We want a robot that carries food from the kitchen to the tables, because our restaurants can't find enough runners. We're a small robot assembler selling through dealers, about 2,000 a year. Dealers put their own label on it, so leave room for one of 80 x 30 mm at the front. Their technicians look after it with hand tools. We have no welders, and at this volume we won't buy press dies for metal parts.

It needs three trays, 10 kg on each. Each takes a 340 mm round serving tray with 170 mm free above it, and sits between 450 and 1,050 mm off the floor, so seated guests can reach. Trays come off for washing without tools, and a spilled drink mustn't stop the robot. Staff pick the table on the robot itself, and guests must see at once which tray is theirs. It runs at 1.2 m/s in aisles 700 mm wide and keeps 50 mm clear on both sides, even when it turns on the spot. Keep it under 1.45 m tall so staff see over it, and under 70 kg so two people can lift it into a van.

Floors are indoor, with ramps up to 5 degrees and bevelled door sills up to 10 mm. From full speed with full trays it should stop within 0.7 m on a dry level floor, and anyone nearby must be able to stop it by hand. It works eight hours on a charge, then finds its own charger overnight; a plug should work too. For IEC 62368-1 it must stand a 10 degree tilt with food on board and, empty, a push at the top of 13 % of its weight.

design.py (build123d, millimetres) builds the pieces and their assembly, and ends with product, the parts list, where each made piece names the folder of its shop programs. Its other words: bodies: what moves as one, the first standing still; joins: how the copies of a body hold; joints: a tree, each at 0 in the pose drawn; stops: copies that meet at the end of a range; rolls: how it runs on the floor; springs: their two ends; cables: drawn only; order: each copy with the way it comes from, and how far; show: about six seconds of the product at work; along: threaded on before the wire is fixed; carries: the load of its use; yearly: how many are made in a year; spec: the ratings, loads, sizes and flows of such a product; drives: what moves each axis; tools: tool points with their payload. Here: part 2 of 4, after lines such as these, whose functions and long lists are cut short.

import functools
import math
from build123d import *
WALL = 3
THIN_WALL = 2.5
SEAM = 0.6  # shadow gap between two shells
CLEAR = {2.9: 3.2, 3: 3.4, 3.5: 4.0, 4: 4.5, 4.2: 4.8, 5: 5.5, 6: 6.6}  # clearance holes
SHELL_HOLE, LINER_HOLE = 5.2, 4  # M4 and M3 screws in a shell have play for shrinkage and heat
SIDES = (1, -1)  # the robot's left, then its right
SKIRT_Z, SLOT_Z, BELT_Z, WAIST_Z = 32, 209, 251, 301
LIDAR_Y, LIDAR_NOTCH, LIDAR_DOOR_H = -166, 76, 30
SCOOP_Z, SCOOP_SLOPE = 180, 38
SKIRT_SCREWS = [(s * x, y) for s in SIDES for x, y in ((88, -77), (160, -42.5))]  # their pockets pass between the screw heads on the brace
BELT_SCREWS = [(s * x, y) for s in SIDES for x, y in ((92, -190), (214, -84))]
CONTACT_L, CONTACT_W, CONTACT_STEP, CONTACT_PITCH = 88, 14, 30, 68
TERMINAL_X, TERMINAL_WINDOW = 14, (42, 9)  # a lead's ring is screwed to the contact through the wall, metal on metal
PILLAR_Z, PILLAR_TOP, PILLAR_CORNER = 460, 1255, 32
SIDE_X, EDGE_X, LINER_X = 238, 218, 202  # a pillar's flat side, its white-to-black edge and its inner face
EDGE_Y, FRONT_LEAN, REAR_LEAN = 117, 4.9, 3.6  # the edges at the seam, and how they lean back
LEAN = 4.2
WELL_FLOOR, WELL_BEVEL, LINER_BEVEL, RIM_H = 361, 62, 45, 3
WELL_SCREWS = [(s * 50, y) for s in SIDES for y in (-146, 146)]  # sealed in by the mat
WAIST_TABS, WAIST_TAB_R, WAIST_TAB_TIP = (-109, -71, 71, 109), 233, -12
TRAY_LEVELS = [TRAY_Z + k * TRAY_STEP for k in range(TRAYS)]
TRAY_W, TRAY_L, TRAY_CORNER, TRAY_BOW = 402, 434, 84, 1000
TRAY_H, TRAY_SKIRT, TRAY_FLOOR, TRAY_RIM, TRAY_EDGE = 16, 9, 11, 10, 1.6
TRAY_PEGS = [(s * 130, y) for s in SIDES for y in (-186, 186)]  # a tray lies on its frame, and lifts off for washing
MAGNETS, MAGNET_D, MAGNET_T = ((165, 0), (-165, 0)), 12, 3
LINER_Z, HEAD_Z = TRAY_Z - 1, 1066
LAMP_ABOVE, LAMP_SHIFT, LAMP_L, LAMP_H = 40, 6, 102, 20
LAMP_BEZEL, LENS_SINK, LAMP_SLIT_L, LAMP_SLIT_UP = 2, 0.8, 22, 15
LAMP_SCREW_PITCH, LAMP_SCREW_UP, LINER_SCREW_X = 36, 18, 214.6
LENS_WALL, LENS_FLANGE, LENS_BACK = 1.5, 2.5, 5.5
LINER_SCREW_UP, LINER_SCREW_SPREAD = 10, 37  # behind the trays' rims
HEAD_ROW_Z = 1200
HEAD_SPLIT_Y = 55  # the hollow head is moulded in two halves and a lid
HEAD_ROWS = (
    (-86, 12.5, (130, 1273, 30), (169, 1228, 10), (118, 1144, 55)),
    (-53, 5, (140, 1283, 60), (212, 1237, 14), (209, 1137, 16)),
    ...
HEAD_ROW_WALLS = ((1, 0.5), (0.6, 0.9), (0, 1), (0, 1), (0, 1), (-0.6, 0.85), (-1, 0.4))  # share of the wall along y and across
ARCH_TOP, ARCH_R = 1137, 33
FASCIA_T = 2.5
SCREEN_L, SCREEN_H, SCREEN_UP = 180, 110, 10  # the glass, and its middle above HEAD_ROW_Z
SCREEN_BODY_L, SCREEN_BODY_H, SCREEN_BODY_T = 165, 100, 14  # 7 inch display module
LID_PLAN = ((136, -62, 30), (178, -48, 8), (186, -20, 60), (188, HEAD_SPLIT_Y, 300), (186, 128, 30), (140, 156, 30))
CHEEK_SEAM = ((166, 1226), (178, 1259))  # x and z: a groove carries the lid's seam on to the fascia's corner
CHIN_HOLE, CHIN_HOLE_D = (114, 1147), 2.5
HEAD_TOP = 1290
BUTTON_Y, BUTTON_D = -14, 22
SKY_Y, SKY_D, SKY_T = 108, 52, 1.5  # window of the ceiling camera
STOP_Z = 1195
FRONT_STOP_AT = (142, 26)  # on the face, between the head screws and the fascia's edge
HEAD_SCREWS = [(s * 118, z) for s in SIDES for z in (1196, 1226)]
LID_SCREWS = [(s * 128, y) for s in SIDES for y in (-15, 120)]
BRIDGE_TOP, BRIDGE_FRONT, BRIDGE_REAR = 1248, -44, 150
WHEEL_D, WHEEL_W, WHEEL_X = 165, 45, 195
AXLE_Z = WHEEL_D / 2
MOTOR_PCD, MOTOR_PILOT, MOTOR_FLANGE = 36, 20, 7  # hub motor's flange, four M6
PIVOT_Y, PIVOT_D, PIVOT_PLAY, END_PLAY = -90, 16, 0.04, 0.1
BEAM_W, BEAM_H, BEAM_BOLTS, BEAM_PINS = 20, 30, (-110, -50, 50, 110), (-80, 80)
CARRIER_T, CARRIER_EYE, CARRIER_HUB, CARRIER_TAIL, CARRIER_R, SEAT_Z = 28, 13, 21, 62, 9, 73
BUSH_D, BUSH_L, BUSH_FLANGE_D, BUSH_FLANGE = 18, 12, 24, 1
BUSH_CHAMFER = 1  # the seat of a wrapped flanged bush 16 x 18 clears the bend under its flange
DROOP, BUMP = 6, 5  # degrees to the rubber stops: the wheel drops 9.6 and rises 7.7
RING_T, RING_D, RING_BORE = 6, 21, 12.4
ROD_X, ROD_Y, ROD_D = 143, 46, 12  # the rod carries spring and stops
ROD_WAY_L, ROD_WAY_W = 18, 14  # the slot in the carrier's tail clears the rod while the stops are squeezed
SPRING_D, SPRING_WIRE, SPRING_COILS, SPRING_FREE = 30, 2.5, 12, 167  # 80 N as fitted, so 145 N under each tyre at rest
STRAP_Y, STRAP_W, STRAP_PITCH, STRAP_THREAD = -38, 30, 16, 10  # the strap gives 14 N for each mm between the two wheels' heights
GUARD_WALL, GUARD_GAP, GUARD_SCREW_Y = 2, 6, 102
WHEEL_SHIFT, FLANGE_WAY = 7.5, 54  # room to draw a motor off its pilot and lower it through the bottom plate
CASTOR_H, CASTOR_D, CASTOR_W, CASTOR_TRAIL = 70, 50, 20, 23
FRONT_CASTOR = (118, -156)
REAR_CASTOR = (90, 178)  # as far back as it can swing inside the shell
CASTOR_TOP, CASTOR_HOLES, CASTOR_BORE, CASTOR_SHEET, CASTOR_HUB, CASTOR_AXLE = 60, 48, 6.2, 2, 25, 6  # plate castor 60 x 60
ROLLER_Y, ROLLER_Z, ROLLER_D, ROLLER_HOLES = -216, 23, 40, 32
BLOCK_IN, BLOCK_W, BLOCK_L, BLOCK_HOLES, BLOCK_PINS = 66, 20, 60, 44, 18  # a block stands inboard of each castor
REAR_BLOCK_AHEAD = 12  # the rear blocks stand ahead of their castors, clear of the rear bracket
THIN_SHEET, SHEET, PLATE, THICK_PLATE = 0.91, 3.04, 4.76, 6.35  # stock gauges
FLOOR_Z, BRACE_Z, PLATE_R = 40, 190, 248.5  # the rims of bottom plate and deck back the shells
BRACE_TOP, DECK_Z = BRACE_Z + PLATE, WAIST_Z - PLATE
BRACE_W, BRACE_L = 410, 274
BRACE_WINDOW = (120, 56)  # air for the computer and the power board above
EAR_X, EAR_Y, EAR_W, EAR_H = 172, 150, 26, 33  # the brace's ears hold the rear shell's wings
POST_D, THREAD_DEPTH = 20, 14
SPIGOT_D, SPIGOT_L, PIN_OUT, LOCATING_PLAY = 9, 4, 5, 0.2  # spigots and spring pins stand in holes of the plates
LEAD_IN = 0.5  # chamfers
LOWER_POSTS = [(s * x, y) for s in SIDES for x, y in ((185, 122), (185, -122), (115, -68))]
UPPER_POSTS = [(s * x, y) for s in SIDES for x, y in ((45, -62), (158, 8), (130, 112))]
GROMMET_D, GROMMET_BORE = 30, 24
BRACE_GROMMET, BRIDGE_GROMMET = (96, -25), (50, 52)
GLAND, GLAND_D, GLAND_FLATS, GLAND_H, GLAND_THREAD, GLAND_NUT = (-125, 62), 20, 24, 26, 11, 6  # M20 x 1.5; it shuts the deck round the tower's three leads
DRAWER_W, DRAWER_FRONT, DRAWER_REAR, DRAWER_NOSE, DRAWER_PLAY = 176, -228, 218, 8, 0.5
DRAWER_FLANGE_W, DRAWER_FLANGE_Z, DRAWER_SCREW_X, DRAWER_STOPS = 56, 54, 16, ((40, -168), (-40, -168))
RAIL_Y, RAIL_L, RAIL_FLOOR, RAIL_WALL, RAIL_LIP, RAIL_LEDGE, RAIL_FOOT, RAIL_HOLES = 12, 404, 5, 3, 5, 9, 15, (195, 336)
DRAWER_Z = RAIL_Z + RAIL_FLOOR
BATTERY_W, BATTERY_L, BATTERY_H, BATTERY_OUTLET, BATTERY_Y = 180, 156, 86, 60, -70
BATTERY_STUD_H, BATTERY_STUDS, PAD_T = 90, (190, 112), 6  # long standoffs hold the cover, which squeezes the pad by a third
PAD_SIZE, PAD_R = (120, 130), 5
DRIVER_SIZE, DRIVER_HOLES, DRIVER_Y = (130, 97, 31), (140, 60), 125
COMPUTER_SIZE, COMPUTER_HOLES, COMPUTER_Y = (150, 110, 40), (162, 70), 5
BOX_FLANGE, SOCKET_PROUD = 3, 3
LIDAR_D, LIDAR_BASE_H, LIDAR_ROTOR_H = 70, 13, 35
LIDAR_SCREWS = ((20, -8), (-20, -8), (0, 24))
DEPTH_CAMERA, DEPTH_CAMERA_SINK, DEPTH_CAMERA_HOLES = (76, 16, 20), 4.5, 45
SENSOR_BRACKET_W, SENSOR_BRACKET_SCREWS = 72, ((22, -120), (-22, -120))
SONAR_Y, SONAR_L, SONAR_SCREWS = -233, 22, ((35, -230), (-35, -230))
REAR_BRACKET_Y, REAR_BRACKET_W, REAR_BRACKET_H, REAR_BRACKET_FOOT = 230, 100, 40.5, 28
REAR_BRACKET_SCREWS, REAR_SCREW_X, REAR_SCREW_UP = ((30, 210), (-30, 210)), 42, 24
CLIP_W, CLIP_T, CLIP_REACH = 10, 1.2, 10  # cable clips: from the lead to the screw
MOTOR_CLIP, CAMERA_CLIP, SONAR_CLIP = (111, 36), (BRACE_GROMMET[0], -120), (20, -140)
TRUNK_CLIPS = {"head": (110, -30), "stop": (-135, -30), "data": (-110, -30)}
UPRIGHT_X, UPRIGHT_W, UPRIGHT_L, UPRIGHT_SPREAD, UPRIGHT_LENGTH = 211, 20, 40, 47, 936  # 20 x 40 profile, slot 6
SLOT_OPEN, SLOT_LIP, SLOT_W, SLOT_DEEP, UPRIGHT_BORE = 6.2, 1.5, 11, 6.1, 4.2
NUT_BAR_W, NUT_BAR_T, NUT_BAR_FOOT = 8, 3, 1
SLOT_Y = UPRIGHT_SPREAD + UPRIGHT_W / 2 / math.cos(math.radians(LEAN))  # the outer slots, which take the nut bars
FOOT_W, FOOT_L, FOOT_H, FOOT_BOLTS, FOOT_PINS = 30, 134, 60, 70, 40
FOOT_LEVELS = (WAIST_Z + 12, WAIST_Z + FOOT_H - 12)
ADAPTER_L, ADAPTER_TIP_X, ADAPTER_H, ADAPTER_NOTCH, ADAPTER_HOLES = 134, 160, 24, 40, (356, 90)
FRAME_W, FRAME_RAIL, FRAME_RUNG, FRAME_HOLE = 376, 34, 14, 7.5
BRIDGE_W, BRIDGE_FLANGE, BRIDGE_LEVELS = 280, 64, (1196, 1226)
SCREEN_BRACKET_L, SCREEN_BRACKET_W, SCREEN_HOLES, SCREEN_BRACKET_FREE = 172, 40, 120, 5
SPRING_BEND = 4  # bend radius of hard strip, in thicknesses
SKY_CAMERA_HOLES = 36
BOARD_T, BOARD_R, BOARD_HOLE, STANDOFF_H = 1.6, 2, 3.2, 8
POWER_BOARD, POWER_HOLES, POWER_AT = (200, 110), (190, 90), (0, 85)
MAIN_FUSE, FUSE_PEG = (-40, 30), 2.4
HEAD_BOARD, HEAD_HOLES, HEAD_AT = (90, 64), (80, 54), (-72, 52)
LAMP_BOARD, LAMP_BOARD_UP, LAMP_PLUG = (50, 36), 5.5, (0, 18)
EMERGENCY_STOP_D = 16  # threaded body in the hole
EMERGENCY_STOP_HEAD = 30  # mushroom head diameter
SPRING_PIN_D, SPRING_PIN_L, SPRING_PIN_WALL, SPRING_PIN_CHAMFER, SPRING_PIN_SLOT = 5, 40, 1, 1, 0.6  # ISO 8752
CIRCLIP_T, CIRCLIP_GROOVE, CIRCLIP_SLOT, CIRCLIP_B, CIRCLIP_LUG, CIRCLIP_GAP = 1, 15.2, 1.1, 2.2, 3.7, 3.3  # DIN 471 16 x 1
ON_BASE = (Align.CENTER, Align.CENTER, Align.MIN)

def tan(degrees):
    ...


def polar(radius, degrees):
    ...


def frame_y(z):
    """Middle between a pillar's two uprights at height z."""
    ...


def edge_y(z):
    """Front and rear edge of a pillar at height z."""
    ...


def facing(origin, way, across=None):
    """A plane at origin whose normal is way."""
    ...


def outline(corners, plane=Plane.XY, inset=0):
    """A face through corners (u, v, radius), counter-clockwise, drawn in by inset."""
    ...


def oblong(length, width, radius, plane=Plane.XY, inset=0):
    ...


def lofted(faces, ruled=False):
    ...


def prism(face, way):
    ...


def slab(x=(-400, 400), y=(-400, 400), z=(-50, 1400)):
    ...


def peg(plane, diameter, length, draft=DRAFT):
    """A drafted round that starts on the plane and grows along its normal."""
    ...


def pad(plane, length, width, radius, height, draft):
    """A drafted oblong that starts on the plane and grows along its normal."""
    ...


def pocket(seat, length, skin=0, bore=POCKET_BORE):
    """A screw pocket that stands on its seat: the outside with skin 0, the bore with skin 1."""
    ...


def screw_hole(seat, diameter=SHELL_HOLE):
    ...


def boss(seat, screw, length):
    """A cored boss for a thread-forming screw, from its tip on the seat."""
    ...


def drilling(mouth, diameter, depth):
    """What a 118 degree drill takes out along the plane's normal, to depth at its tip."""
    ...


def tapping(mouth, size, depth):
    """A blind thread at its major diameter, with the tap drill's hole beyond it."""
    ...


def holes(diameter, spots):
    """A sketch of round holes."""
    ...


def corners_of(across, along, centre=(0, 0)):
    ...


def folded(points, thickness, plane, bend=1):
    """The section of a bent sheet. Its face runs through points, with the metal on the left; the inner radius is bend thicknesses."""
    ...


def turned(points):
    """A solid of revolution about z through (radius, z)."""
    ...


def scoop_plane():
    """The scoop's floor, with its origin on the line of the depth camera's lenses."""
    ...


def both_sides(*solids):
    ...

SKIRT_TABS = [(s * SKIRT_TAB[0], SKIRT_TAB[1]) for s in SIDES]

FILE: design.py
def lens_hollow(grow=0):
    return pad(facing((0, 0, THIN_WALL - LENS_SINK - LENS_WALL + grow), (0, 0, -1)), LAMP_L - 3.4 + 2 * grow, LAMP_H - 3.4 + 2 * grow, LAMP_H / 2 - 2.2 + grow, 10, 1)


def make_lamp_lens():
    """An opal cup: its flange is taped to the liner's back at z = 0, and its rim gathers the light of the board behind."""
    down = facing((0, 0, 0), (0, 0, -1))
    with BuildPart() as lens:
        add(pad(Plane.XY, LAMP_L, LAMP_H, LAMP_H / 2 - 0.5, THIN_WALL - LENS_SINK, -2))
        add(pad(down, LAMP_L + 2 * LENS_FLANGE, LAMP_H + 2 * LENS_FLANGE, LAMP_H / 2 + 2, LENS_WALL, 2))
        add(pad(down, LAMP_L, LAMP_H, LAMP_H / 2 - 0.5, LENS_BACK, -1))
        add(lens_hollow(), mode=Mode.SUBTRACT)
    return lens.part


# ================================================================ trays
def tray_plan(inset, z):
    """Straight sides, bowed ends and round corners."""
    bow_y = TRAY_L / 2 - TRAY_BOW
    corner_x = TRAY_W / 2 - TRAY_CORNER
    meet = math.degrees(math.acos(corner_x / (TRAY_BOW - TRAY_CORNER)))
    centre = Vector(corner_x, bow_y + polar(TRAY_BOW - TRAY_CORNER, meet)[1], z)
    arc = [centre + Vector(polar(TRAY_CORNER - inset, angle)) for angle in (0, meet / 2, meet)]
    other = [Vector(-p.X, p.Y, z) for p in arc[::-1]]
    half = [Edge.make_three_point_arc(*arc), Edge.make_three_point_arc(arc[2], (0, TRAY_L / 2 - inset, z), other[0])]
    half += [Edge.make_three_point_arc(*other), Edge.make_line(other[2], (other[2].X, -other[2].Y, z))]
    return Face(Wire(half + [edge.rotate(Axis.Z, 180) for edge in half]))


def make_tray():
    """A dished floor inside a round bead, on a skirt that hides the steel frame."""
    under = TRAY_FLOOR - THIN_WALL
    with BuildPart() as tray:
        loft([tray_plan(0, 0), tray_plan(0.3, TRAY_SKIRT)], ruled=True)
        fillet(tray.edges().group_by(Axis.Z)[-1], 2)
        fillet(tray.edges().group_by(Axis.Z)[0], TRAY_EDGE)
        loft([tray_plan(3, TRAY_SKIRT - 1), tray_plan(3.6, TRAY_H)], ruled=True)
        loft([tray_plan(TRAY_RIM, TRAY_FLOOR), tray_plan(6.2, TRAY_H + 1)], ruled=True, mode=Mode.SUBTRACT)
        fillet(tray.edges().group_by(Axis.Z)[-1], TRAY_EDGE)
        room = lofted([tray_plan(inset, z) for inset, z in ((THIN_WALL, -1), (THIN_WALL + 0.3, 6), (5.2, 8), (5.5, 13.6))], True)
        add(room - lofted([tray_plan(9, under), tray_plan(6.1, 14.5)], True), mode=Mode.SUBTRACT)  # cored out up into the bead
        rib_x, rib_y = TRAY_PEGS[1]
        ribs = [((0, y), 2 * rib_x - 14, 1.4) for y in (-rib_y, -rib_y / 3, rib_y / 3, rib_y)] + [((x, 0), 1.4, 2 * rib_y - 14) for x in (-rib_x, 0, rib_x)]
        add([pad(Plane((*at, PLATE)), length, width, 0, under - PLATE + 0.5, 1) for at, length, width in ribs])
        add([boss(Plane((x, y, 0.2)), 2.9, under + 0.3) for x, y in TRAY_PEGS])  # cored pegs that stand in the frame's holes
        for x, y in MAGNETS:  # a ring with a ledge holds each magnet down on the frame
            mouth = Plane((x, y, PLATE + 1))
            add(peg(mouth, MAGNET_D + 2.8, under - PLATE, 1).cut(peg(mouth, MAGNET_D + 0.3, MAGNET_T - 1, -1), peg(mouth, MAGNET_D - 3, under, -1)))
    return tray.part


# ================================================================ head
def leaning(y, lean):
    """A plane that faces forward and leans back, through y at HEAD_ROW_Z."""
    run, rise = polar(1, lean)
    return facing((0, y, HEAD_ROW_Z), (0, -run, rise))


FACE = leaning(*HEAD_ROWS[0][:2])
SCREEN_PLANE = Plane(FACE.from_local_coords((0, SCREEN_UP, 0)), FACE.x_dir, FACE.z_dir)


def head_section(row, back=0, inset=0):
    y, lean, *corners = row
    half = [(x, (z - HEAD_ROW_Z) / polar(1, lean)[0], radius) for x, z, radius in corners]
    return outline(half[::-1] + [(-u, v, radius) for u, v, radius in half], leaning(y, lean).offset(-back), inset)


def arch(inset):
    """The room between the head's legs, which carry on the liners' bevels."""
    front, rear = edge_y(HEAD_ROW_Z)

    def section(y, lean, flare, slack):
        half, top = LINER_X + flare + slack, ARCH_TOP - HEAD_ROW_Z + flare / 2 + slack
        corners = [(half, -220, 0), (half, top, ARCH_R + flare), (-half, top, ARCH_R + flare), (-half, -220, 0)]
        return outline(corners, leaning(y, lean), -inset)

    def bevel(rim, way, lean):
        return [section(rim + way * run, lean, (EDGE_X - RIM_H - LINER_X) * (1 - run / LINER_BEVEL) ** 2, 0.6 - run / 80) for run in (-3, 21, LINER_BEVEL)]

    ahead, behind = bevel(front, 1, FRONT_LEAN), bevel(rear, -1, REAR_LEAN)
    return lofted(ahead).fuse(lofted([ahead[2], section(HEAD_SPLIT_Y, 0, 0, -0.8), behind[2]], True), lofted(behind))


@functools.cache
def head_body(inset, past=0):
    """The visor with its brow and shoulders, on an arch whose ends have the pillar covers' outline."""
    rows = [head_section(row, inset * along, inset * across) for row, (along, across) in zip(HEAD_ROWS, HEAD_ROW_WALLS)]
    visor = lofted(rows[:3]).fuse(lofted(rows[2:5], True), lofted(rows[4:]))
    low, wide = HEAD_Z - past - inset, EDGE_X - SEAM / 2 + past
    top = PILLAR_TOP - 0.4
    ends = [(edge_y(low)[1], low, 0), (edge_y(top)[1], top, PILLAR_CORNER), (HEAD_SPLIT_Y, top + 1.2, 0), (edge_y(top)[0], top, PILLAR_CORNER), (edge_y(low)[0], low, 0)]
    legs = prism(outline(ends, Plane.YZ.offset(-wide - 1), inset), (2 * wide + 2, 0, 0)) - arch(inset)
    return (visor + legs) & slab(x=(-wide, wide))


@functools.cache
def head_skin():
    return head_body(0) - head_body(WALL, 1)


def lid_outline(grow):
    corners = list(LID_PLAN) + [(-x, y, radius) for x, y, radius in LID_PLAN[::-1]]
    return prism(outline(corners, Plane.XY.offset(BRIDGE_TOP - 10), -grow), (0, 0, 120))


HEAD_FRONT_SEATS = [facing((x, BRIDGE_FRONT, z), (0, -1, 0)) for x, z in HEAD_SCREWS]
HEAD_REAR_SEATS = [facing((x, BRIDGE_REAR, z), (0, 1, 0)) for x, z in HEAD_SCREWS]
STOP_PLANE = facing((0, HEAD_ROWS[-1][0], STOP_Z), (0, 1, 0))
FRONT_STOP_PLANE = Plane(FACE.from_local_coords((*FRONT_STOP_AT, 0)), FACE.x_dir, FACE.z_dir)
STOP_PLANES = (STOP_PLANE, FRONT_STOP_PLANE)


def screen_window():
    return prism(oblong(SCREEN_BODY_L + 1, SCREEN_BODY_H + 2.5, 2, SCREEN_PLANE.offset(0.2)), (0, WALL + 1, 0))


def stop_hole(plane):
    return peg(plane.offset(-WALL - 0.5), EMERGENCY_STOP_D + 0.2, WALL + 1)


def cheek_seam():
    (x, z), (top_x, top_z) = CHEEK_SEAM
    blade = prism(outline([(x + 0.5, z, 0), (top_x + 0.5, top_z, 0), (top_x - 0.5, top_z, 0), (x - 0.5, z, 0)], Plane.XZ.offset(100)), (0, 60, 0))
    return blade - head_body(0).translate((0, SEAM, 0))


def chin_hole():
    return peg(facing((CHIN_HOLE[0], FACE.origin.Y + 6, CHIN_HOLE[1]), (0, -1, 0)), CHIN_HOLE_D, 20)


def make_head_front():
    with BuildPart() as shell:
        add(head_skin())
        split(bisect_by=Plane.XZ.offset(SEAM / 2 - HEAD_SPLIT_Y))
        chin = FACE.from_local_coords((0, HEAD_ROWS[0][4][1] - HEAD_ROW_Z, -0.6))
        notch = pad(facing(chin, tuple(FACE.z_dir)), 10, 7, 1, 2, 20)  # for a blade to lift the fascia, and for its gate mark
        add([lid_outline(SEAM / 2), screen_window(), stop_hole(FRONT_STOP_PLANE), notch, chin_hole(), *both_sides(cheek_seam())], mode=Mode.SUBTRACT)
        add([pocket(seat, 60).split(FACE.offset(-1), Keep.BOTTOM) for seat in HEAD_FRONT_SEATS])
        add([pocket(seat, 60, 1) + screw_hole(seat) for seat in HEAD_FRONT_SEATS], mode=Mode.SUBTRACT)
    return shell.part


def make_head_rear():
    with BuildPart() as shell:
        add(head_skin())
        split(bisect_by=Plane.XZ.offset(-SEAM / 2 - HEAD_SPLIT_Y), keep=Keep.BOTTOM)
        add([lid_outline(SEAM / 2), stop_hole(STOP_PLANE)], mode=Mode.SUBTRACT)
        add([pocket(seat, 40).split(STOP_PLANE.offset(-1), Keep.BOTTOM) for seat in HEAD_REAR_SEATS])
        add([pocket(seat, 40, 1) + screw_hole(seat) for seat in HEAD_REAR_SEATS], mode=Mode.SUBTRACT)
    return shell.part


BUTTON_SEAT, BUTTON_PANEL = facing((0, BUTTON_Y, HEAD_TOP - 2), (0, 0, -1)), 5.4
SKY_SEAT = facing((0, SKY_Y, HEAD_TOP), (0, 0, -1))


def make_head_lid(drilled=True):
    with BuildPart() as lid:
        add(head_skin())
        add(lid_outline(-SEAM / 2), mode=Mode.INTERSECT)
        add([peg(BUTTON_SEAT, BUTTON_D + 8, 3, 15), peg(SKY_SEAT, SKY_D + 5, 4, 15)])  # level seats for the button and the window
        add(peg(BUTTON_SEAT.offset(BUTTON_PANEL / 2), BUTTON_D + 7, BUTTON_PANEL / 2, -5))  # and one for the button's nut
        add(peg(Plane((0, SKY_Y, HEAD_TOP - SKY_T)), SKY_D + 0.4, 2, 3), mode=Mode.SUBTRACT)
        add(peg(SKY_SEAT, SKY_D - 14, 8, -1), mode=Mode.SUBTRACT)
        if drilled:
            add(drilling(BUTTON_SEAT, BUTTON_D + 0.5, 14), mode=Mode.SUBTRACT)
        add([boss(Plane((x, y, BRIDGE_TOP)), 4.2, HEAD_TOP - BRIDGE_TOP - 4.8) for x, y in LID_SCREWS])
    return lid.part


def make_fascia():
    """The glossy mask round the screen's glass; its back lies on z = 0."""
    with BuildPart() as fascia:
        loft([FACE.to_local_coords(head_section(HEAD_ROWS[0], -up, inset)) for up, inset in ((0, 0), (FASCIA_T, 1.5))], ruled=True)
        add(pad(Plane((0, SCREEN_UP, -1)), SCREEN_L + 0.6, SCREEN_H + 0.6, 4.3, FASCIA_T + 2, 1), mode=Mode.SUBTRACT)
        add(peg(Plane((*FRONT_STOP_AT, -1)), EMERGENCY_STOP_HEAD + 1, FASCIA_T + 2), mode=Mode.SUBTRACT)  # passes over the stop button's head
    return fascia.part


# ================================================================ chassis
RODS = [(s * ROD_X, ROD_Y) for s in SIDES]
BEAM_SCREWS = [(x, PIVOT_Y) for x in BEAM_BOLTS]
CASTORS = [(s * x, y) for x, y in (FRONT_CASTOR, REAR_CASTOR) for s in SIDES]
BLOCKS = [(x - math.copysign(BLOCK_IN, x), y - REAR_BLOCK_AHEAD if y > 0 else y) for x, y in CASTORS]
BLOCK_BOLTS = [(x, y + t * BLOCK_HOLES / 2) for x, y in BLOCKS for t in SIDES]
FLOOR_PINS = [(x, y + t * BLOCK_PINS / 2) for x, y in BLOCKS for t in SIDES] + [(x, PIVOT_Y) for x in BEAM_PINS]
RAIL_SCREWS = corners_of(*RAIL_HOLES, (0, RAIL_Y))
GUARD_SCREWS = corners_of(2 * WHEEL_X, 2 * GUARD_SCREW_Y)
FOOT_X, FOOT_Y = UPRIGHT_X - FOOT_W / 2, frame_y(WAIST_Z + FOOT_H / 2)
FOOT_SCREWS, DECK_PINS = (corners_of(2 * FOOT_X, pitch, (0, FOOT_Y)) for pitch in (FOOT_BOLTS, FOOT_PINS))
POWER_SCREWS = [(k * POWER_HOLES[0] / 2, s * POWER_HOLES[1] / 2) for k in (-1, 0, 1) for s in SIDES]
POWER_STANDOFFS = [(x + POWER_AT[0], y + POWER_AT[1]) for x, y in POWER_SCREWS]
LONG_STANDOFFS = corners_of(*BATTERY_STUDS[::-1], (0, BATTERY_Y))  # the pack lies lengthwise
DRIVER_SCREWS, COMPUTER_SCREWS = corners_of(*DRIVER_HOLES, (0, DRIVER_Y)), corners_of(*COMPUTER_HOLES, (0, COMPUTER_Y))
MOTOR_CLIPS = [(s * MOTOR_CLIP[0], MOTOR_CLIP[1]) for s in SIDES]


def clip_screws(clips):
    """A clip's screw lies outboard of its lead."""
    return [(x + math.copysign(CLIP_REACH, x), y) for x, y in clips]


# Tapped holes of the flat plates, by thread size
FLOOR_TAPS = {4: GUARD_SCREWS + SKIRT_TABS}
BRACE_TAPS = {4: SKIRT_SCREWS + list(SENSOR_BRACKET_SCREWS) + clip_screws([CAMERA_CLIP, *MOTOR_CLIPS]), 3: POWER_STANDOFFS}
DECK_SHELL_SCREWS = BELT_SCREWS + WELL_SCREWS + [polar(WAIST_TAB_R, angle) for angle in WAIST_TABS]
DECK_TAPS = {4: DECK_SHELL_SCREWS + COMPUTER_SCREWS + clip_screws([SONAR_CLIP, *TRUNK_CLIPS.values()]), 3: SONAR_SCREWS}


def tapped(taps):
    return [holes(size, spots) for size, spots in taps.items()]


def make_bottom_plate():
    swing = CASTOR_TRAIL + CASTOR_D / 2 + 5
    with BuildPart() as plate:
        with BuildSketch():
            Circle(PLATE_R)
            for x, y in CASTORS:
                SlotCenterPoint((1.2 * x, 1.2 * y), (x, y), 2 * swing, mode=Mode.SUBTRACT)
            with Locations((0, -PLATE_R)):
                RectangleRounded(44, 2 * (PLATE_R + ROLLER_Y + 24), 8, mode=Mode.SUBTRACT)
            fillet([corner for corner in vertices() if abs(math.hypot(corner.X, corner.Y) - PLATE_R) < 0.01 and abs(corner.Y) > 1], 6)
            with GridLocations(2 * WHEEL_X, 0, 2, 1):
                RectangleRounded(WHEEL_W + 2 * WHEEL_SHIFT, WHEEL_D + 6, 12, mode=Mode.SUBTRACT)
            with GridLocations(2 * ROD_X + CARRIER_T + 16, 0, 2, 1):
                RectangleRounded(20, FLANGE_WAY, 6, mode=Mode.SUBTRACT)
            add([holes(SPIGOT_D + LOCATING_PLAY, RODS + LOWER_POSTS), holes(SPRING_PIN_D + LOCATING_PLAY, FLOOR_PINS)], mode=Mode.SUBTRACT)
            add([holes(CLEAR[6], BEAM_SCREWS), holes(CLEAR[5], BLOCK_BOLTS), holes(SHELL_HOLE, REAR_BRACKET_SCREWS), *tapped(FLOOR_TAPS)], mode=Mode.SUBTRACT)
        extrude(amount=PLATE)
    return plate.part


def make_cross_brace():
    ear = [(BRACE_L / 2 - 1, 0), (EAR_Y, 0), (EAR_Y, EAR_H)]
    with BuildPart() as brace:
        with BuildSketch():
            RectangleRounded(BRACE_W, BRACE_L, 16)
            with Locations((0, 0), POWER_AT):
                RectangleRounded(*BRACE_WINDOW, 12, mode=Mode.SUBTRACT)
            add([holes(SPIGOT_D + LOCATING_PLAY, RODS + LOWER_POSTS + UPPER_POSTS), holes(GROMMET_D, [BRACE_GROMMET]), *tapped(BRACE_TAPS)], mode=Mode.SUBTRACT)
        extrude(amount=PLATE)
        for s in SIDES:
            extrude(folded(ear, PLATE, Plane.YZ.offset(s * EAR_X)), EAR_W / 2, both=True)
        with BuildSketch(Plane.XZ.offset(-EAR_Y)):
            add(holes(4, [(s * EAR_X, REAR_SCREW_UP) for s in SIDES]))
        extrude(amount=PLATE, mode=Mode.SUBTRACT)
    return brace.part


def make_deck():
    with BuildPart() as deck:
        with BuildSketch():
            Circle(PLATE_R)
            add([holes(SPIGOT_D + LOCATING_PLAY, UPPER_POSTS), holes(SPRING_PIN_D + LOCATING_PLAY, DECK_PINS), holes(GLAND_D + 0.4, [GLAND])], mode=Mode.SUBTRACT)
            add([holes(CLEAR[6], FOOT_SCREWS), holes(SHELL_HOLE, REAR_BRACKET_SCREWS), *tapped(DECK_TAPS)], mode=Mode.SUBTRACT)
            add(holes(CLEAR[6], [polar(WAIST_TAB_R + WAIST_TAB_TIP + 1, angle) for angle in WAIST_TABS]), mode=Mode.SUBTRACT)  # room for the waist's gate marks
        extrude(amount=PLATE)
    return deck.part

def castor_plate(castor_x, castor_y, nose, ahead=0):
    """Carries a pair of castors above the bottom plate, and one end of the drawer's rails; the front one has a nose for the roller."""
    roller, blocks = (0, ROLLER_Y - castor_y), 2 * (castor_x - BLOCK_IN)
    with BuildPart() as plate:
        with BuildSketch():
            with Locations((0, -ahead / 2)):
                Rectangle(2 * castor_x + CASTOR_TOP + 8, CASTOR_TOP + 8 + ahead)
            if nose:
                Rectangle(CASTOR_TOP + 8, ROLLER_HOLES / 2 + 10 - roller[1], align=(Align.CENTER, Align.MAX))
            fillet(vertices(), 8)
            castors = [spot for s in SIDES for spot in corners_of(CASTOR_HOLES, CASTOR_HOLES, (s * castor_x, 0))] + nose * corners_of(CASTOR_HOLES, ROLLER_HOLES, roller)
            rails = [(x, y - castor_y) for x, y in RAIL_SCREWS if y * castor_y > 0]
            bolts, pins = (corners_of(blocks, pitch, (0, -ahead)) for pitch in (BLOCK_HOLES, BLOCK_PINS))
            add([holes(6, castors), holes(5, bolts + rails), holes(SPRING_PIN_D + LOCATING_PLAY, pins)], mode=Mode.SUBTRACT)
        extrude(amount=THICK_PLATE)
    return plate.part


def make_front_castor_plate():
    return castor_plate(*FRONT_CASTOR, nose=True)


def make_rear_castor_plate():
    return castor_plate(*REAR_CASTOR, nose=False, ahead=REAR_BLOCK_AHEAD)


def make_castor_block():
    with BuildPart() as block:
        Box(BLOCK_W, BLOCK_L, CASTOR_H - FLOOR_Z, align=ON_BASE)
        for pitch, size in ((BLOCK_HOLES, CLEAR[5]), (BLOCK_PINS, SPRING_PIN_D)):
            with GridLocations(0, pitch, 1, 2):
                Hole(size / 2)
    return block.part


def post(length, shank=()):
    """A bar between two plates, with a tapped spigot at each end; shank is the outline (radius, z) of a thinner lower part."""
    spigot, body = SPIGOT_D / 2, POST_D / 2
    end = [(spigot - LEAD_IN, -SPIGOT_L), (spigot, LEAD_IN - SPIGOT_L), (spigot, 0), (body - LEAD_IN, 0), (body, LEAD_IN)]
    with BuildPart() as bar:
        add(turned([*(end[:3] + list(shank) if shank else end), *[(r, length - z) for r, z in end[::-1]]]))
        add([tapping(facing((0, 0, z), (0, 0, way)), 6, THREAD_DEPTH + SPIGOT_L) for z, way in ((-SPIGOT_L, 1), (length + SPIGOT_L, -1))], mode=Mode.SUBTRACT)
    return bar.part


LOWER_POST_L, UPPER_POST_L = BRACE_Z - FLOOR_Z, DECK_Z - BRACE_TOP


def make_lower_post():
    return post(LOWER_POST_L)


def make_upper_post():
    return post(UPPER_POST_L)


# ================================================================ suspension
PIVOT_Z = FLOOR_Z + BEAM_H / 2


def swung(y, z, degrees):
    """Where a point of a carrier lies once the carrier has risen so far."""
    reach = Vector(y - PIVOT_Y, z - PIVOT_Z).rotate(Axis.Z, degrees)
    return PIVOT_Y + reach.X, PIVOT_Z + reach.Y


TRAVEL = math.ceil(swung(0, AXLE_Z, BUMP)[1] - AXLE_Z)
ROD_SHOULDER = round(swung(ROD_Y + RING_D / 2, SEAT_Z, BUMP)[1] + RING_T - FLOOR_Z, 1)
SPRING_L = BRACE_Z - SEAT_Z
MOTOR_BOLTS = [polar(MOTOR_PCD / 2, 45 + 90 * k) for k in range(4)]
STRAP_TOP = PIVOT_Z + 1.5  # level with the pivot, so that the strap only twists and bends the flat way
STRAP_SCREWS = corners_of(2 * ROD_X, STRAP_PITCH, (0, STRAP_Y))
BEAM_SHOULDER, CIRCLIP_X = (ROD_X + s * (CARRIER_T / 2 + BUSH_FLANGE + END_PLAY) for s in (-1, 1))
BEAM_END = CIRCLIP_X + 3
ROD_WAY_Y = ROD_Y + 1  # the middle of the rod's sweep through the tail


def make_pivot_beam():
    """A flat bar across the bottom plate, about the pivots' axis; each end is turned to a journal with a circlip groove."""
    journal, groove = (PIVOT_D - PIVOT_PLAY) / 2, CIRCLIP_GROOVE / 2
    rows = [(journal, BEAM_SHOULDER), (journal, CIRCLIP_X), (groove, CIRCLIP_X), (groove, CIRCLIP_X + CIRCLIP_SLOT), (journal, CIRCLIP_X + CIRCLIP_SLOT)]
    with BuildPart() as beam:
        Box(2 * BEAM_SHOULDER, BEAM_W, BEAM_H)
        add(both_sides(turned([*rows, (journal, BEAM_END - LEAD_IN), (journal - LEAD_IN, BEAM_END)]).rotate(Axis.Y, 90)))
        add([tapping(Plane((x, 0, -BEAM_H / 2)), 6, THREAD_DEPTH) for x in BEAM_BOLTS], mode=Mode.SUBTRACT)
        with Locations([(x, 0) for x in BEAM_PINS]):
            Hole(SPRING_PIN_D / 2)
    return beam.part


def make_guide_rod():
    """The shoulder is the upper stop, and the head guides the spring."""
    return post(LOWER_POST_L, [(ROD_D / 2, 0), (ROD_D / 2, ROD_SHOULDER), (POST_D / 2, ROD_SHOULDER)])


def carrier_outline(grow=0):
    """Eye, the strap's seat, tail and hub, about the motor's axis; the tail's underside lies flat on its stop at full droop."""
    nose, low, top = PIVOT_Y - CARRIER_EYE, PIVOT_Z - CARRIER_EYE, AXLE_Z + CARRIER_HUB
    stop_y, stop_z = swung(ROD_Y, FLOOR_Z + RING_T, DROOP)
    under = [(nose, low, 12), (PIVOT_Y + 8, low, CARRIER_R), (STRAP_Y - STRAP_W / 2 - 6, STRAP_TOP, CARRIER_R), (stop_y + (STRAP_TOP - stop_z) / tan(DROOP), STRAP_TOP, CARRIER_R)]
    tail = [(CARRIER_TAIL, stop_z + (CARRIER_TAIL - stop_y) * tan(DROOP), 1), (CARRIER_TAIL, SEAT_Z, 1)]
    hub = [(CARRIER_HUB, SEAT_Z, CARRIER_R), (CARRIER_HUB, top, CARRIER_R), (-CARRIER_HUB, top, CARRIER_R), (nose, PIVOT_Z + 8, 12)]
    return outline([(y, z - AXLE_Z, radius) for y, z, radius in under + tail + hub], inset=-grow)


def make_wheel_carrier():
    """A trailing arm: the motor's axis is z, and y points up."""
    with BuildPart() as carrier:
        with BuildSketch():
            add(carrier_outline())
            add(holes(CLEAR[6], MOTOR_BOLTS), mode=Mode.SUBTRACT)
        extrude(amount=CARRIER_T / 2, both=True)
        for spot, bore, mouth in (((0, 0), MOTOR_PILOT, LEAD_IN), ((PIVOT_Y, PIVOT_Z - AXLE_Z), BUSH_D, BUSH_CHAMFER)):  # H7 seats
            with Locations([facing((*spot, s * CARRIER_T / 2), (0, 0, s)) for s in SIDES]):
                CounterSinkHole(bore / 2, bore / 2 + mouth, counter_sink_angle=90)
        with BuildSketch(facing((ROD_WAY_Y, SEAT_Z - AXLE_Z, 0), (0, 1, 0))):
            SlotOverall(ROD_WAY_L, ROD_WAY_W)
        extrude(amount=STRAP_TOP - SEAT_Z, mode=Mode.SUBTRACT)
        add([tapping(facing((y, STRAP_TOP - AXLE_Z, 0), (0, 1, 0)), 5, STRAP_THREAD) for _, y in STRAP_SCREWS[:2]], mode=Mode.SUBTRACT)
    return carrier.part


def make_roll_strap():
    """A leaf from carrier to carrier: it lets the wheels rise together, and twists when the body rolls."""
    with BuildPart() as strap:
        with BuildSketch():
            RectangleRounded(2 * ROD_X + CARRIER_T - 4, STRAP_W, 4)
            add(holes(CLEAR[5], corners_of(2 * ROD_X, STRAP_PITCH)), mode=Mode.SUBTRACT)
        extrude(amount=SHEET)
    return strap.part


def make_suspension_spring():
    with BuildPart() as spring:
        Cylinder(SPRING_D / 2, SPRING_L, align=ON_BASE)
        Hole(SPRING_D / 2 - SPRING_WIRE)
    return spring.part


def make_bump_ring():
    with BuildPart() as ring:
        Cylinder(RING_D / 2, RING_T, align=ON_BASE)
        Hole(RING_BORE / 2)
    return ring.part


def guard_body(inset, past=0):
    """A hood over the wheel at the top of its travel; z = 0 is the bottom plate's face."""
    centre, radius = AXLE_Z + TRAVEL - FLOOR_Z, WHEEL_D / 2 + GUARD_GAP + GUARD_WALL - inset
    half, foot, top = WHEEL_W / 2 + WHEEL_SHIFT + GUARD_WALL - inset, radius + (centre + past) * tan(1.5), centre + radius + 1
    with BuildPart() as hood:
        with BuildSketch(Plane.YZ):
            with BuildLine():
                ThreePointArc((radius, centre), (0, centre + radius), (-radius, centre))
                Polyline((-radius, centre), (-foot, -past), (foot, -past), (radius, centre))
            make_face()
        extrude(amount=WHEEL_W, both=True)
        with BuildSketch(Plane.XZ):
            Polygon([(s * (half - z * tan(1)), z) for s, z in ((1, -5), (1, top), (-1, top), (-1, -5))], align=None)
        extrude(amount=WHEEL_D, both=True, mode=Mode.INTERSECT)
    return hood.part.solid()


def guard_notch(grow=0):
    half = FLANGE_WAY / 2
    top = AXLE_Z + TRAVEL - FLOOR_Z + half + 2
    return prism(outline([(half + 5, -2, 0), (half, top, 20), (-half, top, 20), (-half - 5, -2, 0)], Plane.YZ.offset(-WHEEL_W / 2), -grow), (-16, 0, 0))


def make_wheel_guard():
    with BuildPart() as guard:
        add(guard_body(0))
        add(pad(Plane.XY, 30, 2 * GUARD_SCREW_Y + 16, 6, THIN_WALL, -3))
        add([guard_body(GUARD_WALL, 1), guard_notch()], mode=Mode.SUBTRACT)
        add([screw_hole(Plane((0, s * GUARD_SCREW_Y, 0))) for s in SIDES], mode=Mode.SUBTRACT)
    return guard.part


# ================================================================ brackets in the base
RAIL_H = RAIL_FLOOR + SHEET + DRAWER_PLAY + RAIL_WALL


def rail_section():
    """A channel on a foot, (x, z) from the drawer's left edge and the castor plates' face."""
    back, under = DRAWER_PLAY + RAIL_WALL, RAIL_H - RAIL_WALL
    outside = [(-RAIL_LEDGE, 0), (RAIL_FOOT, 0), (RAIL_FOOT, RAIL_FLOOR), (back, RAIL_FLOOR), (back, RAIL_H), (-RAIL_LIP, RAIL_H)]
    return outside + [(-RAIL_LIP, under), (DRAWER_PLAY, under), (DRAWER_PLAY, RAIL_FLOOR), (-RAIL_LEDGE, RAIL_FLOOR)]


def make_drawer_rail():
    """Bridges the castor plates, guides the drawer and holds it down; the mitred ends lay the ledge bare to start the drawer on."""
    with BuildPart() as rail:
        with BuildSketch(Plane.XZ):
            Polygon(rail_section(), align=None)
        extrude(amount=RAIL_L / 2, both=True)
        for s in SIDES:
            split(bisect_by=facing((0, s * RAIL_L / 2, 0), (0, -s, -1)))
        with Locations([((RAIL_HOLES[0] - DRAWER_W) / 2, s * RAIL_HOLES[1] / 2) for s in SIDES]):
            Hole(CLEAR[5] / 2)
    return rail.part


def make_battery_drawer():
    """Carries pack and driver. Its flange shuts on the rear bracket; pulled 390 out, the heads of its stop screws meet that bracket."""
    half = [(DRAWER_W / 2 - DRAWER_NOSE / 2, DRAWER_FRONT, 3), (DRAWER_W / 2, DRAWER_FRONT + DRAWER_NOSE, 3), (DRAWER_W / 2, DRAWER_REAR, 6)]
    flange = [(DRAWER_REAR - 1, DRAWER_Z), (REAR_BRACKET_Y, DRAWER_Z), (REAR_BRACKET_Y, DRAWER_FLANGE_Z)]
    with BuildPart() as drawer:
        with BuildSketch(Plane.XY.offset(DRAWER_Z)):
            add(outline(half + [(-x, y, radius) for x, y, radius in half[::-1]]))
            for y, size in ((BATTERY_Y, (90, 120)), (DRIVER_Y, (90, 60)), (DRAWER_REAR - 22, (70, 22))):  # air under pack and driver, and a grip
                with Locations((0, y)):
                    RectangleRounded(*size, 10, mode=Mode.SUBTRACT)
            add(holes(4, LONG_STANDOFFS + DRIVER_SCREWS + list(DRAWER_STOPS)), mode=Mode.SUBTRACT)
        extrude(amount=SHEET)
        extrude(folded(flange, SHEET, Plane.YZ), DRAWER_FLANGE_W / 2, both=True)
        with BuildSketch(Plane.XZ.offset(-REAR_BRACKET_Y)):
            add(holes(CLEAR[5], [(s * DRAWER_SCREW_X, FLOOR_Z + REAR_SCREW_UP) for s in SIDES]))
        extrude(amount=-SHEET, mode=Mode.SUBTRACT)
    return drawer.part


def make_battery_cover():
    """Its underside is z = 0; two lips keep the pack from sliding."""
    half = BATTERY_L / 2 + 0.5
    with BuildPart() as cover:
        extrude(folded([(-half, -22), (-half, 0), (half, 0), (half, -22)], SHEET, Plane.YZ), BATTERY_W / 2, both=True)
        with BuildSketch():
            with GridLocations(0, BATTERY_STUDS[1], 1, 2):
                RectangleRounded(BATTERY_STUDS[0] + 16, 18, 6)
        extrude(amount=SHEET)
        extrude(holes(CLEAR[4], corners_of(*BATTERY_STUDS)), SHEET, mode=Mode.SUBTRACT)
    return cover.part


def make_battery_pad():
    """Drawn at its free thickness, into the pack that it presses on."""
    with BuildPart() as foam:
        with BuildSketch():
            RectangleRounded(*PAD_SIZE, PAD_R)
        extrude(amount=PAD_T)
    return foam.part


LIDAR_Z = BRACE_TOP + SHEET
DEPTH_CAMERA_SEAT = scoop_plane().offset(-DEPTH_CAMERA_SINK - DEPTH_CAMERA[2])


def make_sensor_bracket():
    """A level shelf for the lidar, with a lip at the scoop's slope for the depth camera."""
    tip = DEPTH_CAMERA_SEAT.from_local_coords((0, -9, 0))
    knee = tip.Y + (LIDAR_Z - tip.Z) / tan(SCOOP_SLOPE)
    with BuildPart() as bracket:
        extrude(folded([(SENSOR_BRACKET_SCREWS[0][1] + 20, LIDAR_Z), (knee, LIDAR_Z), (tip.Y, tip.Z)], SHEET, Plane.YZ), SENSOR_BRACKET_W / 2, both=True)
        with BuildSketch(Plane.XY.offset(BRACE_TOP)):
            add([holes(CLEAR[4], SENSOR_BRACKET_SCREWS), holes(CLEAR[3], [(x, y + LIDAR_Y) for x, y in LIDAR_SCREWS])])
        with BuildSketch(DEPTH_CAMERA_SEAT.offset(-SHEET)):
            add(holes(CLEAR[3], [(s * DEPTH_CAMERA_HOLES / 2, 0) for s in SIDES]))
        extrude(amount=SHEET, mode=Mode.SUBTRACT)
    return bracket.part


def make_rear_bracket():
    """An angle that carries the rear shell; one hangs under the deck, and one stands on the bottom plate and stops the drawer both ways."""
    section = [(REAR_BRACKET_Y - REAR_BRACKET_FOOT, 0), (REAR_BRACKET_Y, 0), (REAR_BRACKET_Y, REAR_BRACKET_H)]
    with BuildPart() as bracket:
        extrude(folded(section, PLATE, Plane.YZ), REAR_BRACKET_W / 2, both=True)
        with BuildSketch(Plane.XZ.offset(-REAR_BRACKET_Y)):
            add([holes(size, [(s * x, REAR_SCREW_UP) for s in SIDES]) for size, x in ((4, REAR_SCREW_X), (5, DRAWER_SCREW_X))])
            with Locations((0, REAR_BRACKET_H)):
                RectangleRounded(DRAWER_FLANGE_W + 6, 7, 2)  # room for the drawer's bend
        with BuildSketch():
            add(holes(4, REAR_BRACKET_SCREWS))
        extrude(amount=PLATE, mode=Mode.SUBTRACT)
    return bracket.part


def make_dock_contact():
    with BuildPart() as contact:
        with BuildSketch():
            SlotOverall(CONTACT_L, CONTACT_W)
            add(holes(3, [(x, 0) for x in (CONTACT_PITCH / 2, -CONTACT_PITCH / 2, TERMINAL_X)]), mode=Mode.SUBTRACT)
        extrude(amount=PLATE)
    return contact.part


# ================================================================ tower frame
def slot_spots(levels):
    """(y, z) of the screws that go into a pillar's two outer slots."""
    return [(frame_y(z) + s * SLOT_Y, z) for z in levels for s in SIDES]


def make_upright_block():
    with BuildPart() as block:
        Box(FOOT_W, FOOT_L, FOOT_H, align=ON_BASE)
        with BuildSketch(Plane.YZ):
            add(holes(CLEAR[5], [(y - FOOT_Y, z - WAIST_Z) for y, z in slot_spots(FOOT_LEVELS)]))
        extrude(amount=FOOT_W, both=True, mode=Mode.SUBTRACT)
        add([tapping(Plane((0, s * FOOT_BOLTS / 2, 0)), 6, THREAD_DEPTH) for s in SIDES], mode=Mode.SUBTRACT)
        add([drilling(Plane((0, s * FOOT_PINS / 2, 0)), SPRING_PIN_D, SPRING_PIN_L) for s in SIDES], mode=Mode.SUBTRACT)
    return block.part


ADAPTER_LEVELS = [z + TRAY_H for z in TRAY_LEVELS]
NUT_BAR_HOLES = [(z - WAIST_Z) / polar(1, LEAN)[0] for z in (*FOOT_LEVELS, *ADAPTER_LEVELS, *BRIDGE_LEVELS)]


def make_nut_bar():
    """Lies in an upright's slot. The block's screws place it, and its other threads set the heights of adapters and bridge."""
    with BuildPart() as bar:
        with Locations((0, 0, NUT_BAR_FOOT)):
            Box(NUT_BAR_T, NUT_BAR_W, UPRIGHT_LENGTH - NUT_BAR_FOOT, align=ON_BASE)
        with BuildSketch(Plane.YZ):
            add(holes(5, [(0, along) for along in NUT_BAR_HOLES]))
        extrude(amount=NUT_BAR_T, both=True, mode=Mode.SUBTRACT)
    return bar.part


def upright_section():
    """The outline of the 20 x 40 profile with its six T-slots, and its middle void."""
    flank = [(SLOT_OPEN / 2, 0), (SLOT_OPEN / 2, SLOT_LIP), (SLOT_W / 2, SLOT_LIP), (SLOT_W / 2, 3.3), (2.7, SLOT_DEEP)]
    groove = [(-u, deep) for u, deep in flank] + flank[::-1]
    points, cell = [], UPRIGHT_W / 2
    for quarter in range(4):
        out, half, slots = (UPRIGHT_L / 2, cell, [0]) if quarter % 2 else (cell, UPRIGHT_L / 2, [-cell, cell])
        side = [(out, 1 - half), *[(out - deep, at + u) for at in slots for u, deep in groove], (out, half - 1)]
        points += [tuple(Vector(p).rotate(Axis.Z, 90 * quarter))[:2] for p in side]
    waist = [(8.2, -0.9), (8.2, 0.9), (2.8, 6.1)]
    return points, waist + [(-x, y) for x, y in waist[::-1]] + [(-2.8, -6.1), (2.8, -6.1)]


def make_upright():
    """Along z; the foot is mitred to stand flat on the deck."""
    profile, void = upright_section()
    with BuildPart() as upright:
        with BuildSketch(Plane.XY.offset(-5)):
            Polygon(profile, align=None)
            Polygon(void, align=None, mode=Mode.SUBTRACT)
            add(holes(UPRIGHT_BORE, [(0, s * UPRIGHT_W / 2) for s in SIDES]), mode=Mode.SUBTRACT)
        extrude(amount=UPRIGHT_LENGTH + 5)
        split(bisect_by=Plane.XY.rotated((LEAN, 0, 0)))
    return upright.part


def make_tray_adapter():
    """Two ears on the uprights (x = 0), and a tongue through the liner whose top is z = 0."""
    with BuildPart() as adapter:
        extrude(folded([(ADAPTER_TIP_X - UPRIGHT_X, -SHEET), (0, -SHEET), (0, ADAPTER_H)], SHEET, Plane.XZ), ADAPTER_L / 2, both=True)
        fillet(adapter.edges().filter_by(Axis.Z).group_by(Axis.X)[0], 8)
        with BuildSketch():
            RectangleRounded(22, ADAPTER_NOTCH, 3)
            add(holes(4, [(ADAPTER_HOLES[0] / 2 - UPRIGHT_X, s * ADAPTER_HOLES[1] / 2) for s in SIDES]))
        extrude(amount=ADAPTER_H, both=True, mode=Mode.SUBTRACT)
        with BuildSketch(Plane.YZ):
            add([holes(CLEAR[5], [(s * SLOT_Y, TRAY_H) for s in SIDES]), holes(3, [(s * LINER_SCREW_SPREAD, LINER_SCREW_UP) for s in SIDES])])
        extrude(amount=-SHEET, mode=Mode.SUBTRACT)
    return adapter.part


def make_tray_frame():
    across, along = (2 * v for v in TRAY_PEGS[1])
    with BuildPart() as frame:
        with BuildSketch():
            Rectangle(across + FRAME_RAIL, along + FRAME_RUNG + 8)
            Rectangle(FRAME_W, ADAPTER_L)
            fillet(vertices(), 12)
            with GridLocations(0, along / 3, 1, 3):
                RectangleRounded(across - FRAME_RAIL, along / 3 - FRAME_RUNG, 12, mode=Mode.SUBTRACT)
            add([holes(FRAME_HOLE, TRAY_PEGS), holes(CLEAR[4], corners_of(*ADAPTER_HOLES))], mode=Mode.SUBTRACT)
        extrude(amount=PLATE)
    return frame.part


BRIDGE_Y = frame_y(sum(BRIDGE_LEVELS) / 2)
CLINCH_SHANK = 5.4  # self-clinching nut M4


def make_head_bridge():
    """Joins the four uprights at the top and carries everything in the head."""
    low = BRIDGE_TOP - BRIDGE_FLANGE
    with BuildPart() as bridge:
        extrude(folded([(BRIDGE_REAR, low), (BRIDGE_REAR, BRIDGE_TOP), (BRIDGE_FRONT, BRIDGE_TOP), (BRIDGE_FRONT, low)], SHEET, Plane.YZ), BRIDGE_W / 2, both=True)
        with BuildSketch(Plane.XZ):
            with Locations((0, low)):
                RectangleRounded(BRIDGE_W - 88, 72, 10)  # room for the stop button and the screen's plugs
            with Locations([(s * BRIDGE_W / 2, low) for s in SIDES]):
                RectangleRounded(24, 104, 4)  # room for the front stop button's tabs and lead
            add(holes(CLINCH_SHANK, HEAD_SCREWS))
        extrude(amount=BRIDGE_REAR, both=True, mode=Mode.SUBTRACT)
        extrude(folded([(UPRIGHT_X, low), (UPRIGHT_X, BRIDGE_TOP), (-UPRIGHT_X, BRIDGE_TOP), (-UPRIGHT_X, low)], SHEET, Plane.XZ.offset(-BRIDGE_Y)), ADAPTER_L / 2, both=True)
        with BuildSketch(Plane.YZ):
            add(holes(CLEAR[5], slot_spots(BRIDGE_LEVELS)))
        extrude(amount=UPRIGHT_X, both=True, mode=Mode.SUBTRACT)
        with BuildSketch(Plane.XY.offset(BRIDGE_TOP)):
            add([holes(CLEAR[4.2], LID_SCREWS), holes(GROMMET_D, [BRIDGE_GROMMET])])
            add(holes(3, corners_of(*HEAD_HOLES, HEAD_AT) + [(s * SKY_CAMERA_HOLES / 2, SKY_Y) for s in SIDES]))
        extrude(amount=-SHEET, mode=Mode.SUBTRACT)
    return bridge.part


def make_screen_bracket():
    """Screwed to the panel's back (z = 0); its legs, bent further than they sit, bear inside the head and draw the glass onto its seat."""
    half, reach = SCREEN_BRACKET_L / 2, SCREEN_BODY_T - WALL
    with BuildPart() as bracket:
        extrude(folded([(half + reach, reach), (half, 0), (-half, 0), (-half - reach, reach)], THIN_SHEET, Plane.XZ, SPRING_BEND), SCREEN_BRACKET_W / 2, both=True)
        with GridLocations(SCREEN_HOLES, 0, 2, 1):
            Hole(CLEAR[4] / 2)
    return bracket.part


# ================================================================ circuit boards
def board(size, drilled, centre=(0, 0)):
    with BuildPart() as card:
        with BuildSketch():
            with Locations(centre):
                RectangleRounded(*size, BOARD_R)
            add(drilled, mode=Mode.SUBTRACT)
        extrude(amount=BOARD_T)
    return card.part


LAMP_HOLES = [(s * LAMP_SCREW_PITCH / 2, LAMP_SCREW_UP) for s in SIDES]


def make_power_board():
    return board(POWER_BOARD, [holes(BOARD_HOLE, POWER_SCREWS), holes(FUSE_PEG, [MAIN_FUSE])])


def make_interface_board():
    return board(HEAD_BOARD, holes(BOARD_HOLE, corners_of(*HEAD_HOLES)))


def make_lamp_board():
    return board(LAMP_BOARD, holes(BOARD_HOLE, LAMP_HOLES), (0, LAMP_BOARD_UP))


# ================================================================ bought units
MOTOR_FACE_X = ROD_X + CARRIER_T / 2
MOTOR_MID = WHEEL_X - MOTOR_FACE_X  # from the flange's face to the middle of the tread
MOTOR_AXLE, MOTOR_CORE_D, MOTOR_CORE_L, MOTOR_RIM_D, MOTOR_SLOTS, MOTOR_POLES = 17, 104, 19, 128, 27, 30
BEARING_D, BEARING_W = 35, 10  # 6003
MOTOR_BEARINGS = (MOTOR_MID - 21, MOTOR_MID + 21 - BEARING_W)


def make_motor_stator():
    with BuildPart() as stator:
        pilot, axle = MOTOR_PILOT / 2 - 0.03, MOTOR_AXLE / 2
        add(turned([(pilot - 0.5, -5), (pilot, -4.5), (pilot, 0), (24, 0), (24, MOTOR_FLANGE), (axle, MOTOR_FLANGE), (axle, MOTOR_BEARINGS[1] + BEARING_W - 0.5)]))
        with BuildSketch(Plane.XY.offset(MOTOR_MID)):
            Circle(MOTOR_CORE_D / 2)
            with PolarLocations(MOTOR_CORE_D / 2, MOTOR_SLOTS):
                Rectangle(32, 3, mode=Mode.SUBTRACT)
        extrude(amount=MOTOR_CORE_L / 2, both=True)
        with Locations((0, 0, MOTOR_MID)):
            Cylinder(axle + 2.5, MOTOR_BEARINGS[1] - MOTOR_BEARINGS[0] - BEARING_W)  # shoulders for the inner rings
        extrude(holes(6, MOTOR_BOLTS), MOTOR_FLANGE, mode=Mode.SUBTRACT)
        Cylinder(5.5, 2 * MOTOR_MID, mode=Mode.SUBTRACT)  # the leads leave through the axle
    return stator.part


def make_motor_rotor():
    with BuildPart() as rotor:
        with Locations((0, 0, MOTOR_MID)):
            Cylinder(MOTOR_RIM_D / 2, WHEEL_W)
            chamfer(rotor.edges().filter_by(GeomType.CIRCLE), 2)
            Cylinder(MOTOR_CORE_D / 2 + 3.6, WHEEL_W - 14, mode=Mode.SUBTRACT)
            Cylinder(BEARING_D / 2, MOTOR_BEARINGS[1] - MOTOR_BEARINGS[0] + BEARING_W, mode=Mode.SUBTRACT)
            with PolarLocations(MOTOR_CORE_D / 2 + 2.6, MOTOR_POLES):
                Box(4, 9, MOTOR_CORE_L)  # magnets
        Cylinder(MOTOR_AXLE / 2 + 4, MOTOR_MID, align=ON_BASE, mode=Mode.SUBTRACT)
    return rotor.part


def ring(outer, bore, height, edge=0):
    with BuildPart() as hoop:
        Cylinder(outer / 2, height, align=ON_BASE)
        if edge:
            fillet(hoop.edges().filter_by(GeomType.CIRCLE), edge)
        Hole(bore / 2)
    return hoop.part


def make_tyre():
    return ring(WHEEL_D, MOTOR_RIM_D, WHEEL_W, 12)


def make_bearing_inner():
    return ring((BEARING_D + MOTOR_AXLE) / 2 - 0.06, MOTOR_AXLE, BEARING_W)


def make_bearing_outer():
    return ring(BEARING_D, (BEARING_D + MOTOR_AXLE) / 2, BEARING_W)


def make_bush():
    with BuildPart() as bush:
        add(turned([(BUSH_D / 2 - 0.2, BUSH_FLANGE - BUSH_L), (BUSH_D / 2, BUSH_FLANGE - BUSH_L + 0.6), (BUSH_D / 2, 0), (BUSH_FLANGE_D / 2, 0), (BUSH_FLANGE_D / 2, BUSH_FLANGE)]))
        Hole(PIVOT_D / 2)
    return bush.part


def make_castor_top():
    with BuildPart() as top:
        with BuildSketch():
            RectangleRounded(CASTOR_TOP, CASTOR_TOP, 5)
            add(holes(CASTOR_BORE, corners_of(CASTOR_HOLES, CASTOR_HOLES)), mode=Mode.SUBTRACT)
        extrude(amount=-CASTOR_SHEET)
        add(turned([(3.6, -14), (5.8, -12.1), (4, -12.1), (4, -5.95), (18.4, -5.95), (14.4, -CASTOR_SHEET)]))  # upper race and king pin
    return top.part


def fork(crown, axle_y, axle_z):
    """A pressed steel fork under z = crown, with its axle bolt along x."""
    half = CASTOR_HUB / 2
    with BuildPart() as legs:
        extrude(folded([(-half, -CASTOR_H), (-half, crown - CASTOR_SHEET), (half, crown - CASTOR_SHEET), (half, -CASTOR_H)], CASTOR_SHEET, Plane.XZ), CASTOR_D, both=True)
        side = [(20, crown + 1, 0), (-20, crown + 1, 0), (-20, crown - 8, 0), (axle_y - 4, axle_z - 8, 5), (axle_y + 8, axle_z - 8, 5), (20, crown - 8, 0)]
        extrude(outline(side, Plane.YZ), CASTOR_D, both=True, mode=Mode.INTERSECT)
        with BuildSketch(*[facing((s * (half + CASTOR_SHEET), axle_y, axle_z), (s, 0, 0)) for s in SIDES]):
            RegularPolygon(5, 6, major_radius=False)
        extrude(amount=4)
        with Locations((0, axle_y, axle_z)):
            Cylinder(CASTOR_AXLE / 2, CASTOR_HUB, rotation=(0, 90, 0))
    return legs.part


def make_castor_fork():
    with BuildPart() as swivel:
        add(fork(-10, CASTOR_TRAIL, CASTOR_D / 2 - CASTOR_H))
        add(turned([(20, -10), (18.4, -6)]))  # lower race
        Cylinder(4.1, 28, mode=Mode.SUBTRACT)
    return swivel.part


def make_roller_fork():
    with BuildPart() as fixed:
        with BuildSketch():
            RectangleRounded(CASTOR_TOP, ROLLER_HOLES + 12, 5)
            add(holes(CASTOR_BORE, corners_of(CASTOR_HOLES, ROLLER_HOLES)), mode=Mode.SUBTRACT)
        extrude(amount=-CASTOR_SHEET)
        add(fork(-CASTOR_SHEET, 0, ROLLER_Z - CASTOR_H))
    return fixed.part


def small_wheel(diameter):
    with BuildPart() as wheel:
        with Locations(Plane.YZ):
            Cylinder(diameter / 2, CASTOR_W)
            fillet(wheel.edges().filter_by(GeomType.CIRCLE), 3)
            Cylinder(7.5, CASTOR_HUB - 0.4)
            Hole(CASTOR_AXLE / 2 + 0.05)
    return wheel.part


def make_castor_wheel():
    return small_wheel(CASTOR_D)


def make_roller_wheel():
    return small_wheel(ROLLER_D)


def make_battery():
    with BuildPart() as pack:
        Box(BATTERY_W, BATTERY_L, BATTERY_H, align=ON_BASE)
        fillet(pack.edges().filter_by(Axis.Z), 6)
        with Locations((BATTERY_W / 2, 0, BATTERY_OUTLET)):
            Box(2 * SOCKET_PROUD, 22, 14)
    return pack.part


def finned_case(size, pattern):
    """An electronics case with mounting flanges, sockets on every side and cooling fins."""
    with BuildPart() as case:
        with BuildSketch():
            RectangleRounded(pattern[0] + 12, size[1] - 10, 3)
            add(holes(CLEAR[4], corners_of(*pattern)), mode=Mode.SUBTRACT)
        extrude(amount=BOX_FLANGE)
        Box(*size, align=ON_BASE)
        with Locations((0, 0, size[2] / 2)):
            Box(size[0] + 2 * SOCKET_PROUD, 20, 9)
            Box(70, size[1] + 2 * SOCKET_PROUD, 19)
        with Locations((0, 0, size[2])), GridLocations(10, 0, 11, 1):
            Box(5, size[1], 10, mode=Mode.SUBTRACT)
    return case.part


def make_motor_driver():
    return finned_case(DRIVER_SIZE, DRIVER_HOLES)


def make_computer():
    return finned_case(COMPUTER_SIZE, COMPUTER_HOLES)


def lidar_spindle(play):
    return turned([(r + play, LIDAR_BASE_H + z) for r, z in ((6, 0), (6, 8 - play), (9, 8 - play), (9, 11 + play))])


def make_lidar_base():
    with BuildPart() as base:
        Cylinder(LIDAR_D / 2, LIDAR_BASE_H, align=ON_BASE)
        add(lidar_spindle(0))
        extrude(holes(3, LIDAR_SCREWS), 7, mode=Mode.SUBTRACT)
    return base.part


def make_lidar_rotor():
    with BuildPart() as rotor:
        add(turned([(LIDAR_D / 2 - 0.5, LIDAR_BASE_H + 0.5), (LIDAR_D / 2 - 1.5, LIDAR_BASE_H + LIDAR_ROTOR_H)]))
        fillet(rotor.edges().group_by(Axis.Z)[-1], 4)
        add(lidar_spindle(0.05), mode=Mode.SUBTRACT)
        with BuildSketch(Plane.XZ.offset(LIDAR_D / 2 - 8)):
            add(holes(10, [(s * 10, LIDAR_BASE_H + 20) for s in SIDES]))  # emitter and receiver
        extrude(amount=8, mode=Mode.SUBTRACT)
    return rotor.part
